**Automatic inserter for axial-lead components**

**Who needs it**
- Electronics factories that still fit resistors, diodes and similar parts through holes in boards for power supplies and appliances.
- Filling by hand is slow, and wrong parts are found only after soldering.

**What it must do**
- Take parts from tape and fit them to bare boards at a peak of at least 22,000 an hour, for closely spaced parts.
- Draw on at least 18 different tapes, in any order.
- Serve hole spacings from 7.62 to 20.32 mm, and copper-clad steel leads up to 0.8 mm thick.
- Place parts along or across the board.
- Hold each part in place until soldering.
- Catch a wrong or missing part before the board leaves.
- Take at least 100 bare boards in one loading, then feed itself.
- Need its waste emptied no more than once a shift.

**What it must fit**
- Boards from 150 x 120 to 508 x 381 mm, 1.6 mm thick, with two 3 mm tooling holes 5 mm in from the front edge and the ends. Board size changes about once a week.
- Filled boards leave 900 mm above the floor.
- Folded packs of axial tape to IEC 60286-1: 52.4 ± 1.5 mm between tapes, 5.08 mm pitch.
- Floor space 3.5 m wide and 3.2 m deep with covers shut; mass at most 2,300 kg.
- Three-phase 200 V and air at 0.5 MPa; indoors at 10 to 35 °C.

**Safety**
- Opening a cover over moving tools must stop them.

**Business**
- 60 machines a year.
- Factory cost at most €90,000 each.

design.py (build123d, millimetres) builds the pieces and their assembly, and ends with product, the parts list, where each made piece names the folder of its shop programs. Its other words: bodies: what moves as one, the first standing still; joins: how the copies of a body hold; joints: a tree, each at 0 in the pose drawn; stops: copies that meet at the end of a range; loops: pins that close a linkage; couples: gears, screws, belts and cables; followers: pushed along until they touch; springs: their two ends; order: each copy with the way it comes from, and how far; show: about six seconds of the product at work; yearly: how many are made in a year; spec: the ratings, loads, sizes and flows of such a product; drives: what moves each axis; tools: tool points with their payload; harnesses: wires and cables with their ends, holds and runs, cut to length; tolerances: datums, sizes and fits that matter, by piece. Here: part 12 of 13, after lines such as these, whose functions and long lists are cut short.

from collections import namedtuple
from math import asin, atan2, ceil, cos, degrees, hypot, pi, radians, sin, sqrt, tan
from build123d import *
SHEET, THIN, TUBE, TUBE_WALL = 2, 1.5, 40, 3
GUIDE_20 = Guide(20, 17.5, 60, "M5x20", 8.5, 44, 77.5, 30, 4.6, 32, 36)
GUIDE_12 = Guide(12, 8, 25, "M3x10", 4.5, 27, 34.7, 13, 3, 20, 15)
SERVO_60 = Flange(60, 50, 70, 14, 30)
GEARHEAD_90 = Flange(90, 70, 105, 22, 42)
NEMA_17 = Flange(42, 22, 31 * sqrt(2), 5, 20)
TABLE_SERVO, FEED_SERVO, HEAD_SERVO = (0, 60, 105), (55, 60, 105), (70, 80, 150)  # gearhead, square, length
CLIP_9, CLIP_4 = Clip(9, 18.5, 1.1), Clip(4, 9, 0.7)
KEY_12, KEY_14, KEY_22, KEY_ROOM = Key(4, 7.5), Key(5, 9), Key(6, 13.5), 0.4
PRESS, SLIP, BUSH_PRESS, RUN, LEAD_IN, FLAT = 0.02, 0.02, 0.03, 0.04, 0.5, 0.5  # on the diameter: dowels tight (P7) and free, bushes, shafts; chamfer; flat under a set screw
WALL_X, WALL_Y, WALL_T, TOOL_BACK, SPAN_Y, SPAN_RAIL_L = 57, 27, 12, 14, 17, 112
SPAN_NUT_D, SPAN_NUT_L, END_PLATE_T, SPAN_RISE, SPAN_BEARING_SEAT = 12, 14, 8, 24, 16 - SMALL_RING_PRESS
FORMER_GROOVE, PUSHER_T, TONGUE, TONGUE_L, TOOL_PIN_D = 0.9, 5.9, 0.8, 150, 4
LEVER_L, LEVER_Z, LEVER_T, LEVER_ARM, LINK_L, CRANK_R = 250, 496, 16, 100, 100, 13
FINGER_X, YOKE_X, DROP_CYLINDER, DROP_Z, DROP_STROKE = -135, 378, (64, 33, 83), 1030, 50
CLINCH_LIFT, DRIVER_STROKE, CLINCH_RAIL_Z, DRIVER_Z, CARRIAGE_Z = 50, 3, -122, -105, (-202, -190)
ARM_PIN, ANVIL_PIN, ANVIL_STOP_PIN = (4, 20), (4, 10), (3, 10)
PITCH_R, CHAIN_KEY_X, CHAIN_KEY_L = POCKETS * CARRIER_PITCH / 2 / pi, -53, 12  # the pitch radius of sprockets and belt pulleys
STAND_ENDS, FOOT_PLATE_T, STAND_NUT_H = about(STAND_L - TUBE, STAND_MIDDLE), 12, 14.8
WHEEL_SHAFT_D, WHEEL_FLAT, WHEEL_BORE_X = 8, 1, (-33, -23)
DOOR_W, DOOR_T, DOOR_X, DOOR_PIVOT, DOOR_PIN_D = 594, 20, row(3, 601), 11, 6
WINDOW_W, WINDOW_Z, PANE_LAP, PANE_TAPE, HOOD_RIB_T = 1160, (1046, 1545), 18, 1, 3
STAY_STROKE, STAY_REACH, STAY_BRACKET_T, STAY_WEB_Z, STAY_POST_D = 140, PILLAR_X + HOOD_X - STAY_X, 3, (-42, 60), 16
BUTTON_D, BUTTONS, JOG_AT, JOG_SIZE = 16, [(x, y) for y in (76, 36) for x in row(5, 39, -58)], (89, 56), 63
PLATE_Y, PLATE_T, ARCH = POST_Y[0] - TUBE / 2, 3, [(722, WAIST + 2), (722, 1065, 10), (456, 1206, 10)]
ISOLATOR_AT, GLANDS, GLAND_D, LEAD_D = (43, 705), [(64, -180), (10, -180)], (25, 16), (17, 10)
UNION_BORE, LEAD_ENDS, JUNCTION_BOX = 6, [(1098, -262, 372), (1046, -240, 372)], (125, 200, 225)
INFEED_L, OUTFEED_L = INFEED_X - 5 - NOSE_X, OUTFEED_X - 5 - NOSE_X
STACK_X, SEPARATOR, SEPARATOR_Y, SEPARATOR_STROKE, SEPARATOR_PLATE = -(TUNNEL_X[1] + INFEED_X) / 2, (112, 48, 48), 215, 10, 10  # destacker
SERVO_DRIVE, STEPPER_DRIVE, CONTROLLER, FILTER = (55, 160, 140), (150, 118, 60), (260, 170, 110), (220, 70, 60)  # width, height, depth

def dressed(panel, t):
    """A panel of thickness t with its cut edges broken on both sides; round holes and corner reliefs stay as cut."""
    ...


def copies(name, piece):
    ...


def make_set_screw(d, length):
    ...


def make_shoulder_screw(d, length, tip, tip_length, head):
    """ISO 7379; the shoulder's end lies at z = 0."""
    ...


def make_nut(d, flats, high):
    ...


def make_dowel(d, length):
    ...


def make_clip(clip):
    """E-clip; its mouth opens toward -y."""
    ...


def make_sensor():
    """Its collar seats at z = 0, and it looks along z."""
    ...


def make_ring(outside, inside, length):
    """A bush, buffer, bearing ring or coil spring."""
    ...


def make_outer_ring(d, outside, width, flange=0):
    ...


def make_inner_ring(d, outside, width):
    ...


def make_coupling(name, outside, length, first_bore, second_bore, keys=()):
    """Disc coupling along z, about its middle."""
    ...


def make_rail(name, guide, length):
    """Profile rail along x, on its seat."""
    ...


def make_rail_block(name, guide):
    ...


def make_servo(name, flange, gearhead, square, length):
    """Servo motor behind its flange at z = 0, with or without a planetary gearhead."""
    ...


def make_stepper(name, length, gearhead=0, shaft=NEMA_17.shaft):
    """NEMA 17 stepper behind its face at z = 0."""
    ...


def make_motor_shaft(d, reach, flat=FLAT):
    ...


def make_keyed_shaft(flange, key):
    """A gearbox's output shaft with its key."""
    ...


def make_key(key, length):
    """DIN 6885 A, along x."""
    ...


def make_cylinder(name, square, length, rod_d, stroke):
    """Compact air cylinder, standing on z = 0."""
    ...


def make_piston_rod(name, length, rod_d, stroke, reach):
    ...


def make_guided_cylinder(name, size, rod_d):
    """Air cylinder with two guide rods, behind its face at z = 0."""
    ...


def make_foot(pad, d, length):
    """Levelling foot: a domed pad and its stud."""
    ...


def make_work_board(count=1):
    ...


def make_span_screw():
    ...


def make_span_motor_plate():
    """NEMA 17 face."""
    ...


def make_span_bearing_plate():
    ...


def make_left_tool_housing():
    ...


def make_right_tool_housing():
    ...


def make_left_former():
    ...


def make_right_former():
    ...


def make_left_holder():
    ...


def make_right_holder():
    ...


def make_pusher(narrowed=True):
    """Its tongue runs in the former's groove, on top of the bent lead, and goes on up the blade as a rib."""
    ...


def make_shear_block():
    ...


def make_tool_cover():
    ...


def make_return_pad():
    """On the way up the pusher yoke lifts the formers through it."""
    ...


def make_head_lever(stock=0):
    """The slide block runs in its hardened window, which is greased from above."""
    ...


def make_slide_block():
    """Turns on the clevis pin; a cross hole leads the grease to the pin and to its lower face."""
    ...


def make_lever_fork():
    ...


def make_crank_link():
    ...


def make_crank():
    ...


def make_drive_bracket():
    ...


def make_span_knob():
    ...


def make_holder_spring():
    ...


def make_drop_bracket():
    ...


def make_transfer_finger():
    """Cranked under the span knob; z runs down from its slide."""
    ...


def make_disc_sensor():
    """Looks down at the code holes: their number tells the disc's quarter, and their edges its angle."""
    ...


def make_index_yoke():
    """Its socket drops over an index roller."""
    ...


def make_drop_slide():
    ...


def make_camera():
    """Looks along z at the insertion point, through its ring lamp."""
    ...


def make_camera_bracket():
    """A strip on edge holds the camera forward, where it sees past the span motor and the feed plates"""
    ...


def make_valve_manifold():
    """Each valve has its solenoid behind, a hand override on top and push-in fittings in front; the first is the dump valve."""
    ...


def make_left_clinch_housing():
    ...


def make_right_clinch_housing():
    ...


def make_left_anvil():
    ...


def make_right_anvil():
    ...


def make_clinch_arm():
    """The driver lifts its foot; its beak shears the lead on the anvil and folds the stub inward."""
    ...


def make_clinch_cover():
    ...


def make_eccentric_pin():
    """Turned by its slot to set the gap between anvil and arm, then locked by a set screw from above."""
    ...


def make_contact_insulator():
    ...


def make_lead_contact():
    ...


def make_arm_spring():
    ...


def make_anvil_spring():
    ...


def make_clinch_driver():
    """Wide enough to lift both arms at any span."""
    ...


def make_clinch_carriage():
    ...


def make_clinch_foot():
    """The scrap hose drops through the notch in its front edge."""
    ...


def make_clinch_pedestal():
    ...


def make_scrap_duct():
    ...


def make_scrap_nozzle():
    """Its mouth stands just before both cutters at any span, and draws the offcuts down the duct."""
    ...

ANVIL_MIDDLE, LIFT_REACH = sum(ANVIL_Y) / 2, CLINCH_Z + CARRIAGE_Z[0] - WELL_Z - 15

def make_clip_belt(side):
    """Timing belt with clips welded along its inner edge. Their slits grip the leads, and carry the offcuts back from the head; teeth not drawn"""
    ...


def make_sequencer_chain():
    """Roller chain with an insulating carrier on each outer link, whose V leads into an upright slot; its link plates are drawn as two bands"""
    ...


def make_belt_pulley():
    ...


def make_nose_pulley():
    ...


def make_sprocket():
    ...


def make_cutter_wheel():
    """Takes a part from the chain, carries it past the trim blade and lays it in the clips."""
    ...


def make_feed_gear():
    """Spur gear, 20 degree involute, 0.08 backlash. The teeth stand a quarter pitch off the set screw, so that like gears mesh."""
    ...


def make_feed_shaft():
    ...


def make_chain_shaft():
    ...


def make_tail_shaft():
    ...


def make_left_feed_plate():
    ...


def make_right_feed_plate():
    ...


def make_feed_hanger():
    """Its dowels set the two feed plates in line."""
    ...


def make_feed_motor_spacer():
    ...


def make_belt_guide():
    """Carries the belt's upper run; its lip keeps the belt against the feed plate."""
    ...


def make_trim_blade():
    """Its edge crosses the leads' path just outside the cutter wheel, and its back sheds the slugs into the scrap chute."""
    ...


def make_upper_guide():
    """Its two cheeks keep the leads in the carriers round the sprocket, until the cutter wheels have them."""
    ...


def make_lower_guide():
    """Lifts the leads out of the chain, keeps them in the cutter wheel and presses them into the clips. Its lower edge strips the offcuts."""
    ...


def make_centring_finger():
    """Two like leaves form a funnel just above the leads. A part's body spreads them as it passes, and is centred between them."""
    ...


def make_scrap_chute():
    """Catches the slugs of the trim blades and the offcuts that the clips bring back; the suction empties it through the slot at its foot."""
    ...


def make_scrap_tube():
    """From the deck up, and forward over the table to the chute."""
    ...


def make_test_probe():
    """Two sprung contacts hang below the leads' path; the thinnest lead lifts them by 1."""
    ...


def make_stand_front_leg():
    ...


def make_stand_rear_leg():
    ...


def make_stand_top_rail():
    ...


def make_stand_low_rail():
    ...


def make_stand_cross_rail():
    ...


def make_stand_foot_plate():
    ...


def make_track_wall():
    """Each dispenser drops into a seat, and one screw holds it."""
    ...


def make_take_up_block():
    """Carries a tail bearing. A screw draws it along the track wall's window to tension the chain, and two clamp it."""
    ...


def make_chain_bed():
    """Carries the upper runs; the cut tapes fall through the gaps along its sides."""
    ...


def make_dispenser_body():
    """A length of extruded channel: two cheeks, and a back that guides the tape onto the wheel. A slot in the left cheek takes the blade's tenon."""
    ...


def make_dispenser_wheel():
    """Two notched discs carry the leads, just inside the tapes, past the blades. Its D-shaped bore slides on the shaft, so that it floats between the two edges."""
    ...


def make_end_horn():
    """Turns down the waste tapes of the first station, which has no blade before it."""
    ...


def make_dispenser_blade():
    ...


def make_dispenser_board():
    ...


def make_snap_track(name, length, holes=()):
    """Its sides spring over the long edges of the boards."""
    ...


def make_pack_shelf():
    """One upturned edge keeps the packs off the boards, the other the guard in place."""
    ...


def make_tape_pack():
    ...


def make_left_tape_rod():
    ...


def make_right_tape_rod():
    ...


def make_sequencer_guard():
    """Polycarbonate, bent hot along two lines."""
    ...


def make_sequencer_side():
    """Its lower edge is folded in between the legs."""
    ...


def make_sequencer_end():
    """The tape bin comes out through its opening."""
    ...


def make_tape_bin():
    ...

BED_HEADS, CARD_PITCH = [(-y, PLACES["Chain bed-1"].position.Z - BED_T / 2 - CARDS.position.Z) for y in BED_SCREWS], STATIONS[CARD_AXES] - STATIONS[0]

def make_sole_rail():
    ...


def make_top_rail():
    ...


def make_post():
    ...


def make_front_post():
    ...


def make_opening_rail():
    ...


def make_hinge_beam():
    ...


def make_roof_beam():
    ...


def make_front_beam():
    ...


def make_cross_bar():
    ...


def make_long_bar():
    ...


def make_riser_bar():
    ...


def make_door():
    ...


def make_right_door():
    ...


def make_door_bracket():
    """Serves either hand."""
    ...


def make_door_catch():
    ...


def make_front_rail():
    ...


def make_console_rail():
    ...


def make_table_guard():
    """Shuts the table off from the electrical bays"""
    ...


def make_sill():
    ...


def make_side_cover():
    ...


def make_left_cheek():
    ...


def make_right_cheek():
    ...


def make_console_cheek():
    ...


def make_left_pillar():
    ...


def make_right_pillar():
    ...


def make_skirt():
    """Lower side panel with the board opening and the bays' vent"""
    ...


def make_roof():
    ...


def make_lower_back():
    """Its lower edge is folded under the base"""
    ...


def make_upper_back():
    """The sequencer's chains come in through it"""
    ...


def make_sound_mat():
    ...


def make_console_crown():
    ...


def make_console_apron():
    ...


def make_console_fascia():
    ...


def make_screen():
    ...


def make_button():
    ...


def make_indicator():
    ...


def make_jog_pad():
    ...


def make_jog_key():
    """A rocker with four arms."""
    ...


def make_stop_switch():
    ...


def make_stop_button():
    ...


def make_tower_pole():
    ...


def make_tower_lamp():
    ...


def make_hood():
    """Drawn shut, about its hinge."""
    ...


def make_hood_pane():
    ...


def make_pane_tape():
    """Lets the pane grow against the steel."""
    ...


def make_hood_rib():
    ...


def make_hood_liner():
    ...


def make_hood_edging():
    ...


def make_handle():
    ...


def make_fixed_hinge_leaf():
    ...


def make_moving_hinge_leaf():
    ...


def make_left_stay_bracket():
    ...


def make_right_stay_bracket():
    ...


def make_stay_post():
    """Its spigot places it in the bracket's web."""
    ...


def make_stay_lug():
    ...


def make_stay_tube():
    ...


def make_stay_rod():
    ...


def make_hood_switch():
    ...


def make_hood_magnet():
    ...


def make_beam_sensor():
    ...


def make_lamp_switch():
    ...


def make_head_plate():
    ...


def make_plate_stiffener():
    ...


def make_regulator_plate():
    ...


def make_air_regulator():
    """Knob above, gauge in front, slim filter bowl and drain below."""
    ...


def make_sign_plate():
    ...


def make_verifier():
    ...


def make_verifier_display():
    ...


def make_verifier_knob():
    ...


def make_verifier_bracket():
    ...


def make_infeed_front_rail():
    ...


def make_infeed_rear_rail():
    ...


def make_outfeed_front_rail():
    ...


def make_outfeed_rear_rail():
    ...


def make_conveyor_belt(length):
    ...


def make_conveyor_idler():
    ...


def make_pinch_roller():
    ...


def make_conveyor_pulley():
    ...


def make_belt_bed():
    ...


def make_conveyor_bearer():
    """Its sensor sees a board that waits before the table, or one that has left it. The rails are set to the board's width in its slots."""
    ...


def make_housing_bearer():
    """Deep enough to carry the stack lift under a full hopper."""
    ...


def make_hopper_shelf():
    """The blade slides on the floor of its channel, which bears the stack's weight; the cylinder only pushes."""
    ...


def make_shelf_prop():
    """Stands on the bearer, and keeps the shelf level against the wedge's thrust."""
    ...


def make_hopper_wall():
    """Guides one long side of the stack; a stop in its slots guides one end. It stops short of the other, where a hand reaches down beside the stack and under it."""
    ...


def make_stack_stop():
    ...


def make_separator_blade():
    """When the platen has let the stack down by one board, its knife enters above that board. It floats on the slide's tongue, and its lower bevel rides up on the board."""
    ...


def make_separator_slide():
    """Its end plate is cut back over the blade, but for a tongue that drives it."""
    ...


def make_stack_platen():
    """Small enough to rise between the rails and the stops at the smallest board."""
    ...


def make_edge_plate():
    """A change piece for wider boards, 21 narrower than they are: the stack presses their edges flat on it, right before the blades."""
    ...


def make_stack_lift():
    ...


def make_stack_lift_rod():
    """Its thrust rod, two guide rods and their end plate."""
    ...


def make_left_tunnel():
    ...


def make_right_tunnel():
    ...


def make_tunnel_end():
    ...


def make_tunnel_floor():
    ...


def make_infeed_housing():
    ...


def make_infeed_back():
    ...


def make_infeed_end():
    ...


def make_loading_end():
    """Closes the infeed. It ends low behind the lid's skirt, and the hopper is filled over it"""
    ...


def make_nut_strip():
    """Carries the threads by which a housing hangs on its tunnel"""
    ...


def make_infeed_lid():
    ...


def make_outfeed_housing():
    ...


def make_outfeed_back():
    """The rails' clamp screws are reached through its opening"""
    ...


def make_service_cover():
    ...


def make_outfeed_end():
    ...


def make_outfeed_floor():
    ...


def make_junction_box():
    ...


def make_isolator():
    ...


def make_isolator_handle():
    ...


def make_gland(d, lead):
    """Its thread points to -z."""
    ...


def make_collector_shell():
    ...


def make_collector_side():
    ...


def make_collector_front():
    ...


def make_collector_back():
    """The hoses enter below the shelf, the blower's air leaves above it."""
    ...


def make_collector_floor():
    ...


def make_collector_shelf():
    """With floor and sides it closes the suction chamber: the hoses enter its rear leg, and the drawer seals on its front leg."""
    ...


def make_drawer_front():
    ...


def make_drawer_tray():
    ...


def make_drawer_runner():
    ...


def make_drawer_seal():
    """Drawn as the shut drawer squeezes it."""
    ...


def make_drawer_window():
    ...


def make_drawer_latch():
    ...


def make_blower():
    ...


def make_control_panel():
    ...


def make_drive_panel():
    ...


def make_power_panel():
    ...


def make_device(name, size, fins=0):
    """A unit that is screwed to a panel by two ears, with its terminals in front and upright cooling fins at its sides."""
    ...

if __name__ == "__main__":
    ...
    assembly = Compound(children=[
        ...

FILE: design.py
        *copies("Slide block", make_slide_block()),  # Slide block
        *copies("Return pad", make_return_pad()),  # Return pad
        *copies("Lever fork", make_lever_fork()),  # Lever fork
        *copies("Lever pin", make_dowel(12, 40)),  # Lever pin
        *copies("Head lever", make_head_lever()),  # Head lever
        *copies("Lever bush", make_ring(16 + BUSH_PRESS, 12 + RUN, LEVER_T)),  # Lever bush
        *copies("Drive bracket", make_drive_bracket()),  # Drive bracket
        *copies("Head servo", make_servo("Head servo", GEARHEAD_90, *HEAD_SERVO)),  # Head servo
        *copies("Head servo shaft", make_keyed_shaft(GEARHEAD_90, KEY_22)),  # Head servo shaft
        *copies("Crank", make_crank()),  # Crank
        *copies("Crank link", make_crank_link()),  # Crank link
        *copies("Link bush", make_ring(14 + BUSH_PRESS, 10 + RUN, 10)),  # Link bush
        *copies("Link pin", make_shoulder_screw(10, 12, 8, 11, 7)),  # Link pin
        *copies("Left tool housing", make_left_tool_housing()),  # Left tool housing
        *copies("Left former", make_left_former()),  # Left former
        *copies("Left holder", make_left_holder()),  # Left holder
        *copies("Right tool housing", make_right_tool_housing()),  # Right tool housing
        *copies("Right former", make_right_former()),  # Right former
        *copies("Right holder", make_right_holder()),  # Right holder
        *copies("Pusher", make_pusher()),  # Pusher
        *copies("Shear block", make_shear_block()),  # Shear block
        *copies("Tool cover", make_tool_cover()),  # Tool cover
        *copies("Former pin", make_dowel(TOOL_PIN_D, 16)),  # Former pin
        *copies("Pusher pin", make_dowel(TOOL_PIN_D, 12)),  # Pusher pin
        *copies("Holder pin", make_shoulder_screw(4, 10.9, 3, 6, 1.7)),  # Holder pin
        *copies("Holder spring", make_holder_spring()),  # Holder spring
        *copies("Span rail", make_rail("Span rail", GUIDE_12, SPAN_RAIL_L)),  # Span rail
        *copies("Span block", make_rail_block("Span block", GUIDE_12)),  # Span block
        *copies("Span screw", make_span_screw()),  # Span screw
        *copies("Span nut", make_ring(SPAN_NUT_D - 0.04, 8.06, SPAN_NUT_L)),  # Span nut
        *copies("Span motor plate", make_span_motor_plate()),  # Span motor plate
        *copies("Span bearing plate", make_span_bearing_plate()),  # Span bearing plate
        *copies("Span stepper", make_stepper("Span stepper", 62)),  # Span stepper
        *copies("Span stepper shaft", make_motor_shaft(NEMA_17.shaft, NEMA_17.reach)),  # Span stepper shaft
        *copies("Span coupling", make_coupling("Span coupling", 16, 20, 5, 5)),  # Span coupling
        *copies("Span bearing outer ring", make_outer_ring(5, 16, 5)),  # Span bearing outer ring
        *copies("Span bearing inner ring", make_inner_ring(5, 16, 5)),  # Span bearing inner ring
        *copies("Clip 4", make_clip(CLIP_4)),  # Clip 4
        *copies("Span knob", make_span_knob()),  # Span knob
        *copies("Drop bracket", make_drop_bracket()),  # Drop bracket
        *copies("Drop cylinder", make_guided_cylinder("Drop cylinder", DROP_CYLINDER, 10)),  # Drop cylinder
        *copies("Drop slide", make_drop_slide()),  # Drop slide
        *copies("Transfer finger", make_transfer_finger()),  # Transfer finger
        *copies("Index yoke", make_index_yoke()),  # Index yoke
        *copies("Disc sensor", make_disc_sensor()),  # Disc sensor
        *copies("Camera bracket", make_camera_bracket()),  # Camera bracket
        *copies("Camera", make_camera()),  # Camera
        *copies("Valve manifold", make_valve_manifold()),  # Valve manifold
        *copies("Clinch foot", make_clinch_foot()),  # Clinch foot
        *copies("Clinch pedestal", make_clinch_pedestal()),  # Clinch pedestal
        *copies("Lift rail", make_rail("Lift rail", GUIDE_20, 160)),  # Lift rail
        *copies("Lift block", make_rail_block("Lift block", GUIDE_20)),  # Lift block
        *copies("Lift cylinder", make_cylinder("Lift cylinder", 45, 120, 16, CLINCH_LIFT)),  # Lift cylinder
        *copies("Lift piston", make_piston_rod("Lift piston", 120, 16, CLINCH_LIFT, LIFT_REACH)),  # Lift piston
        *copies("Clinch carriage", make_clinch_carriage()),  # Clinch carriage
        *copies("Clinch cylinder", make_cylinder("Clinch cylinder", 52, 30, 12, DRIVER_STROKE)),  # Clinch cylinder
        *copies("Clinch piston", make_piston_rod("Clinch piston", 30, 12, DRIVER_STROKE, DRIVER_Z - 12 - CARRIAGE_Z[1])),  # Clinch piston
        *copies("Clinch driver", make_clinch_driver()),  # Clinch driver
        *copies("Scrap duct", make_scrap_duct()),  # Scrap duct
        *copies("Scrap nozzle", make_scrap_nozzle()),  # Scrap nozzle
        *copies("Left clinch housing", make_left_clinch_housing()),  # Left clinch housing
        *copies("Left anvil", make_left_anvil()),  # Left anvil
        *copies("Right clinch housing", make_right_clinch_housing()),  # Right clinch housing
        *copies("Right anvil", make_right_anvil()),  # Right anvil
        *copies("Clinch arm", make_clinch_arm()),  # Clinch arm
        *copies("Clinch cover", make_clinch_cover()),  # Clinch cover
        *copies("Arm pin", make_dowel(*ARM_PIN)),  # Arm pin
        *copies("Anvil pin", make_dowel(*ANVIL_PIN)),  # Anvil pin
        *copies("Anvil stop", make_dowel(*ANVIL_STOP_PIN)),  # Anvil stop
        *copies("Eccentric pin", make_eccentric_pin()),  # Eccentric pin
        *copies("Contact insulator", make_contact_insulator()),  # Contact insulator
        *copies("Lead contact", make_lead_contact()),  # Lead contact
        *copies("Contact nut", make_nut(3, 5.5, 2.4)),  # Contact nut
        *copies("Anvil spring", make_anvil_spring()),  # Anvil spring
        *copies("Anvil spring plug", make_set_screw(4, 5)),  # Anvil spring plug
        *copies("Arm spring", make_arm_spring()),  # Arm spring
        *copies("Left feed plate", make_left_feed_plate()),  # Left feed plate
        *copies("Right feed plate", make_right_feed_plate()),  # Right feed plate
        *copies("Dowel 5x20", make_dowel(5, 20)),  # Dowel 5x20
        *copies("Feed hanger", make_feed_hanger()),  # Feed hanger
        *copies("Feed shaft", make_feed_shaft()),  # Feed shaft
        *copies("Chain shaft", make_chain_shaft()),  # Chain shaft
        *copies("Feed gear", make_feed_gear()),  # Feed gear
        *copies("Belt pulley", make_belt_pulley()),  # Belt pulley
        *copies("Nose pulley", make_nose_pulley()),  # Nose pulley
        *copies("Left clip belt", make_clip_belt(-1)),  # Left clip belt
        *copies("Right clip belt", make_clip_belt(1)),  # Right clip belt
        *copies("Belt guide", make_belt_guide()),  # Belt guide
        *copies("Cutter wheel", make_cutter_wheel()),  # Cutter wheel
        *copies("Trim blade", make_trim_blade()),  # Trim blade
        *copies("Centring finger", make_centring_finger()),  # Centring finger
        *copies("Upper guide", make_upper_guide()),  # Upper guide
        *copies("Lower guide", make_lower_guide()),  # Lower guide
        *copies("Scrap chute", make_scrap_chute()),  # Scrap chute
        *copies("Scrap tube", make_scrap_tube()),  # Scrap tube
        *copies("Test probe", make_test_probe()),  # Test probe
        *copies("Chain shaft key", make_key(KEY_12, CHAIN_KEY_L)),  # Chain shaft key
        *copies("Sprocket", make_sprocket()),  # Sprocket
        *copies("Sequencer chain", make_sequencer_chain()),  # Sequencer chain
        *copies("Feed motor spacer", make_feed_motor_spacer()),  # Feed motor spacer
        *copies("Feed servo", make_servo("Feed servo", SERVO_60, *FEED_SERVO)),  # Feed servo
        *copies("Feed servo shaft", make_keyed_shaft(SERVO_60, KEY_14)),  # Feed servo shaft
        *copies("Feed coupling", make_coupling("Feed coupling", 30, 38, 14, 12, (KEY_14, KEY_12))),  # Feed coupling
        *copies("Feed bearing outer ring", make_outer_ring(12, 28, 8, 30.5)),  # Feed bearing outer ring
        *copies("Feed bearing inner ring", make_inner_ring(12, 28, 8)),  # Feed bearing inner ring
        *copies("Nose bearing outer ring", make_outer_ring(5, 14, 7)),  # Nose bearing outer ring
        *copies("Nose bearing inner ring", make_inner_ring(5, 14, 7)),  # Nose bearing inner ring
        *copies("Stand top rail", make_stand_top_rail()),  # Stand top rail
        *copies("Stand front leg", make_stand_front_leg()),  # Stand front leg
        *copies("Stand rear leg", make_stand_rear_leg()),  # Stand rear leg
        *copies("Stand low rail", make_stand_low_rail()),  # Stand low rail
        *copies("Stand cross rail", make_stand_cross_rail()),  # Stand cross rail
        *copies("Stand foot plate", make_stand_foot_plate()),  # Stand foot plate
        *copies("Stand foot", make_foot(60, 16, 100)),  # Stand foot
        *copies("Stand foot nut", make_nut(16, 24, STAND_NUT_H)),  # Stand foot nut
        *copies("Track wall", make_track_wall()),  # Track wall
        *copies("Chain bed", make_chain_bed()),  # Chain bed
        *copies("Light sensor", make_sensor()),  # Light sensor
        *copies("Take-up block", make_take_up_block()),  # Take-up block
        *copies("Tail shaft", make_tail_shaft()),  # Tail shaft
        *copies("Dispenser body", make_dispenser_body()),  # Dispenser body
        *copies("Dispenser wheel", make_dispenser_wheel()),  # Dispenser wheel
        *copies("Dispenser blade", make_dispenser_blade()),  # Dispenser blade
        *copies("End horn", make_end_horn()),  # End horn
        *copies("Dispenser pin", make_dowel(6, 28)),  # Dispenser pin
        *copies("Dispenser stepper", make_stepper("Dispenser stepper", 48, 30, 8)),  # Dispenser stepper
        *copies("Dispenser stepper shaft", make_motor_shaft(WHEEL_SHAFT_D, 18.5, WHEEL_FLAT)),  # Dispenser stepper shaft
        *copies("Dispenser track", make_snap_track("Dispenser track", 5 * CARD_PITCH, BED_HEADS)),  # Dispenser track
        *copies("Dispenser board", make_dispenser_board()),  # Dispenser board
        *copies("Pack shelf", dressed(make_pack_shelf(), SHEET)),  # Pack shelf
        *copies("Tape pack", make_tape_pack()),  # Tape pack
        *copies("Left tape rod", make_left_tape_rod()),  # Left tape rod

        *copies("Right tape rod", make_right_tape_rod()),  # Right tape rod
        *copies("Sequencer guard", make_sequencer_guard()),  # Sequencer guard
        *copies("Sequencer side", dressed(make_sequencer_side(), THIN)),  # Sequencer side
        *copies("Sequencer end", dressed(make_sequencer_end(), SHEET)),  # Sequencer end
        *copies("Tape bin", make_tape_bin()),  # Tape bin
        *copies("Sole rail", make_sole_rail()),  # Sole rail
        *copies("Post", make_post()),  # Post
        *copies("Front post", make_front_post()),  # Front post
        *copies("Opening rail", make_opening_rail()),  # Opening rail
        *copies("Top rail", make_top_rail()),  # Top rail
        *copies("Hinge beam", make_hinge_beam()),  # Hinge beam
        *copies("Roof beam", make_roof_beam()),  # Roof beam
        *copies("Front beam", make_front_beam()),  # Front beam
        *copies("Cross bar", make_cross_bar()),  # Cross bar
        *copies("Long bar", make_long_bar()),  # Long bar
        *copies("Riser bar", make_riser_bar()),  # Riser bar
        *copies("Door", dressed(make_door(), THIN)),  # Door
        *copies("Right door", dressed(make_right_door(), THIN)),  # Right door
        *copies("Door bracket", make_door_bracket()),  # Door bracket
        *copies("Lower door pin", make_dowel(DOOR_PIN_D, 12)),  # Lower door pin
        *copies("Upper door pin", make_dowel(DOOR_PIN_D, 60)),  # Upper door pin
        *copies("Door spacer", make_ring(12, 6.2, 3.8)),  # Door spacer
        *copies("Door catch", make_door_catch()),  # Door catch
        *copies("Door switch", make_door_catch()),  # Door switch
        *copies("Front rail", make_front_rail()),  # Front rail
        *copies("Console rail", make_console_rail()),  # Console rail
        *copies("Table guard", make_table_guard()),  # Table guard
        *copies("Sill", dressed(make_sill(), SHEET)),  # Sill
        *copies("Side cover", dressed(make_side_cover(), SHEET)),  # Side cover
        *copies("Skirt", dressed(make_skirt(), SHEET)),  # Skirt
        *copies("Left pillar", dressed(make_left_pillar(), SHEET)),  # Left pillar
        *copies("Right pillar", dressed(make_right_pillar(), SHEET)),  # Right pillar
        *copies("Left cheek", dressed(make_left_cheek(), SHEET)),  # Left cheek
        *copies("Right cheek", dressed(make_right_cheek(), SHEET)),  # Right cheek
        *copies("Console cheek", dressed(make_console_cheek(), SHEET)),  # Console cheek
        *copies("Roof", dressed(make_roof(), THIN)),  # Roof
        *copies("Lower back", dressed(make_lower_back(), SHEET)),  # Lower back
        *copies("Upper back", dressed(make_upper_back(), SHEET)),  # Upper back
        *copies("Sound mat", make_sound_mat()),  # Sound mat
        *copies("Console crown", dressed(make_console_crown(), SHEET)),  # Console crown
        *copies("Console apron", dressed(make_console_apron(), SHEET)),  # Console apron
        *copies("Console fascia", dressed(make_console_fascia(), SHEET)),  # Console fascia
        *copies("Screen", make_screen()),  # Screen
        *copies("Screen stud", make_dowel(3, 10)),  # Screen stud
        *copies("Screen nut", make_nut(3, 5.5, 2.4)),  # Screen nut
        *copies("Jog pad", make_jog_pad()),  # Jog pad
        *copies("Jog key", make_jog_key()),  # Jog key
        *copies("Dark button", make_button()),  # Dark button
        *copies("Panel nut", make_ring(21, BUTTON_D, 5)),  # Panel nut
        *copies("Pale button", make_button()),  # Pale button
        *copies("Data socket", make_button()),  # Data socket
        *copies("Tower pole", make_tower_pole()),  # Tower pole
        *copies("Green lamp", make_tower_lamp()),  # Green lamp
        *copies("Amber lamp", make_tower_lamp()),  # Amber lamp
        *copies("Red lamp", make_tower_lamp()),  # Red lamp
        *copies("Stop switch", make_stop_switch()),  # Stop switch
        *copies("Stop button", make_stop_button()),  # Stop button
        *copies("Stop nut", make_ring(28, 22, 6)),  # Stop nut
        *copies("Hood", dressed(make_hood(), SHEET)),  # Hood
        *copies("Hood pane", make_hood_pane()),  # Hood pane
        *copies("Pane tape", make_pane_tape()),  # Pane tape
        *copies("Hood rib", dressed(make_hood_rib(), HOOD_RIB_T)),  # Hood rib
        *copies("Hood liner", dressed(make_hood_liner(), THIN)),  # Hood liner
        *copies("Stay lug", make_stay_lug()),  # Stay lug
        *copies("Handle", make_handle()),  # Handle
        *copies("Hood edging", make_hood_edging()),  # Hood edging
        *copies("Fixed hinge leaf", make_fixed_hinge_leaf()),  # Fixed hinge leaf
        *copies("Moving hinge leaf", make_moving_hinge_leaf()),  # Moving hinge leaf
        *copies("Left stay bracket", dressed(make_left_stay_bracket(), STAY_BRACKET_T)),  # Left stay bracket
        *copies("Right stay bracket", dressed(make_right_stay_bracket(), STAY_BRACKET_T)),  # Right stay bracket
        *copies("Stay post", make_stay_post()),  # Stay post
        *copies("Stay tube", make_stay_tube()),  # Stay tube
        *copies("Stay rod", make_stay_rod()),  # Stay rod
        *copies("Stay pin", make_shoulder_screw(8, 10, 6, 8, 5.5)),  # Stay pin
        *copies("Hood switch", make_hood_switch()),  # Hood switch
        *copies("Hood magnet", make_hood_magnet()),  # Hood magnet
        *copies("Beam sensor", make_beam_sensor()),  # Beam sensor
        *copies("Lamp switch", make_lamp_switch()),  # Lamp switch
        *copies("Head plate", dressed(make_head_plate(), PLATE_T)),  # Head plate
        *copies("Plate stiffener", make_plate_stiffener()),  # Plate stiffener
        *copies("Regulator plate", make_regulator_plate()),  # Regulator plate
        *copies("Air regulator", make_air_regulator()),  # Air regulator
        *copies("Sign plate", make_sign_plate()),  # Sign plate
        *copies("Verifier", make_verifier()),  # Verifier
        *copies("Verifier display", make_verifier_display()),  # Verifier display
        *copies("Verifier knob", make_verifier_knob()),  # Verifier knob
        *copies("Verifier bracket", make_verifier_bracket()),  # Verifier bracket
        *copies("Indicator", make_indicator()),  # Indicator
        *copies("Conveyor bearer", make_conveyor_bearer()),  # Conveyor bearer
        *copies("Housing bearer", make_housing_bearer()),  # Housing bearer
        *copies("Infeed rear rail", make_infeed_rear_rail()),  # Infeed rear rail
        *copies("Belt bed", make_belt_bed()),  # Belt bed
        *copies("Conveyor idler", make_conveyor_idler()),  # Conveyor idler
        *copies("Pinch roller", make_pinch_roller()),  # Pinch roller
        *copies("Idler pin", make_shoulder_screw(6, 8, 5, 9, 4)),  # Idler pin
        *copies("Conveyor pulley", make_conveyor_pulley()),  # Conveyor pulley
        *copies("Conveyor stepper", make_stepper("Conveyor stepper", 40)),  # Conveyor stepper
        *copies("Conveyor stepper shaft", make_motor_shaft(NEMA_17.shaft, 24)),  # Conveyor stepper shaft
        *copies("Infeed belt", make_conveyor_belt(INFEED_L)),  # Infeed belt
        *copies("Infeed front rail", make_infeed_front_rail()),  # Infeed front rail
        *copies("Outfeed front rail", make_outfeed_front_rail()),  # Outfeed front rail
        *copies("Outfeed belt", make_conveyor_belt(OUTFEED_L)),  # Outfeed belt
        *copies("Outfeed rear rail", make_outfeed_rear_rail()),  # Outfeed rear rail
        *copies("Hopper shelf", make_hopper_shelf()),  # Hopper shelf
        *copies("Shelf prop", make_shelf_prop()),  # Shelf prop
        *copies("Hopper wall", dressed(make_hopper_wall(), SHEET)),  # Hopper wall
        *copies("Stack stop", make_stack_stop()),  # Stack stop
        *copies("Separator cylinder", make_guided_cylinder("Separator cylinder", SEPARATOR, 16)),  # Separator cylinder
        *copies("Separator slide", make_separator_slide()),  # Separator slide
        *copies("Separator blade", make_separator_blade()),  # Separator blade
        *copies("Stack lift", make_stack_lift()),  # Stack lift
        *copies("Stack lift rod", make_stack_lift_rod()),  # Stack lift rod
        *copies("Stack platen", make_stack_platen()),  # Stack platen
        *copies("Edge plate", make_edge_plate()),  # Edge plate
        *copies("Board stack", make_work_board(10)),  # Board stack
        *copies("Left tunnel", dressed(make_left_tunnel(), THIN)),  # Left tunnel
        *copies("Right tunnel", dressed(make_right_tunnel(), THIN)),  # Right tunnel
        *copies("Tunnel end", dressed(make_tunnel_end(), SHEET)),  # Tunnel end
        *copies("Tunnel floor", dressed(make_tunnel_floor(), THIN)),  # Tunnel floor
        *copies("Infeed housing", dressed(make_infeed_housing(), THIN)),  # Infeed housing
        *copies("Infeed back", dressed(make_infeed_back(), THIN)),  # Infeed back
        *copies("Infeed end", dressed(make_infeed_end(), SHEET)),  # Infeed end
        *copies("Loading end", dressed(make_loading_end(), SHEET)),  # Loading end
        *copies("Nut strip", make_nut_strip()),  # Nut strip
        *copies("Infeed lid", dressed(make_infeed_lid(), THIN)),  # Infeed lid
        *copies("Junction box", make_junction_box()),  # Junction box
        *copies("Outfeed housing", dressed(make_outfeed_housing(), THIN)),  # Outfeed housing
        *copies("Outfeed back", dressed(make_outfeed_back(), THIN)),  # Outfeed back
        *copies("Service cover", dressed(make_service_cover(), THIN)),  # Service cover
        *copies("Outfeed end", dressed(make_outfeed_end(), SHEET)),  # Outfeed end
        *copies("Outfeed floor", dressed(make_outfeed_floor(), THIN)),  # Outfeed floor
        *copies("Isolator", make_isolator()),  # Isolator
        *copies("Isolator handle", make_isolator_handle()),  # Isolator handle
        *copies("Mains gland", make_gland(GLAND_D[0], LEAD_D[0])),  # Mains gland
        *copies("Mains gland nut", make_nut(GLAND_D[0], GLAND_D[0] + 7, 6)),  # Mains gland nut
        *copies("Air union", make_gland(GLAND_D[1], UNION_BORE)),  # Air union
        *copies("Air union nut", make_nut(GLAND_D[1], GLAND_D[1] + 6, 6)),  # Air union nut
        *copies("Collector shell", dressed(make_collector_shell(), THIN)),  # Collector shell
        *copies("Collector side", dressed(make_collector_side(), THIN)),  # Collector side
        *copies("Collector front", dressed(make_collector_front(), THIN)),  # Collector front
        *copies("Collector back", dressed(make_collector_back(), SHEET)),  # Collector back
        *copies("Collector floor", dressed(make_collector_floor(), SHEET)),  # Collector floor
        *copies("Collector shelf", make_collector_shelf()),  # Collector shelf
        *copies("Drawer front", dressed(make_drawer_front(), THIN)),  # Drawer front
        *copies("Drawer tray", dressed(make_drawer_tray(), THIN)),  # Drawer tray
        *copies("Drawer runner", make_drawer_runner()),  # Drawer runner
        *copies("Drawer seal", make_drawer_seal()),  # Drawer seal
        *copies("Drawer window", make_drawer_window()),  # Drawer window
        *copies("Drawer latch", make_drawer_latch()),  # Drawer latch
        *copies("Blower", make_blower()),  # Blower
        *copies("Control panel", make_control_panel()),  # Control panel
        *copies("Drive panel", make_drive_panel()),  # Drive panel
        *copies("Power panel", make_power_panel()),  # Power panel
        *copies("Controller", make_device("Controller", CONTROLLER, 10)),  # Controller
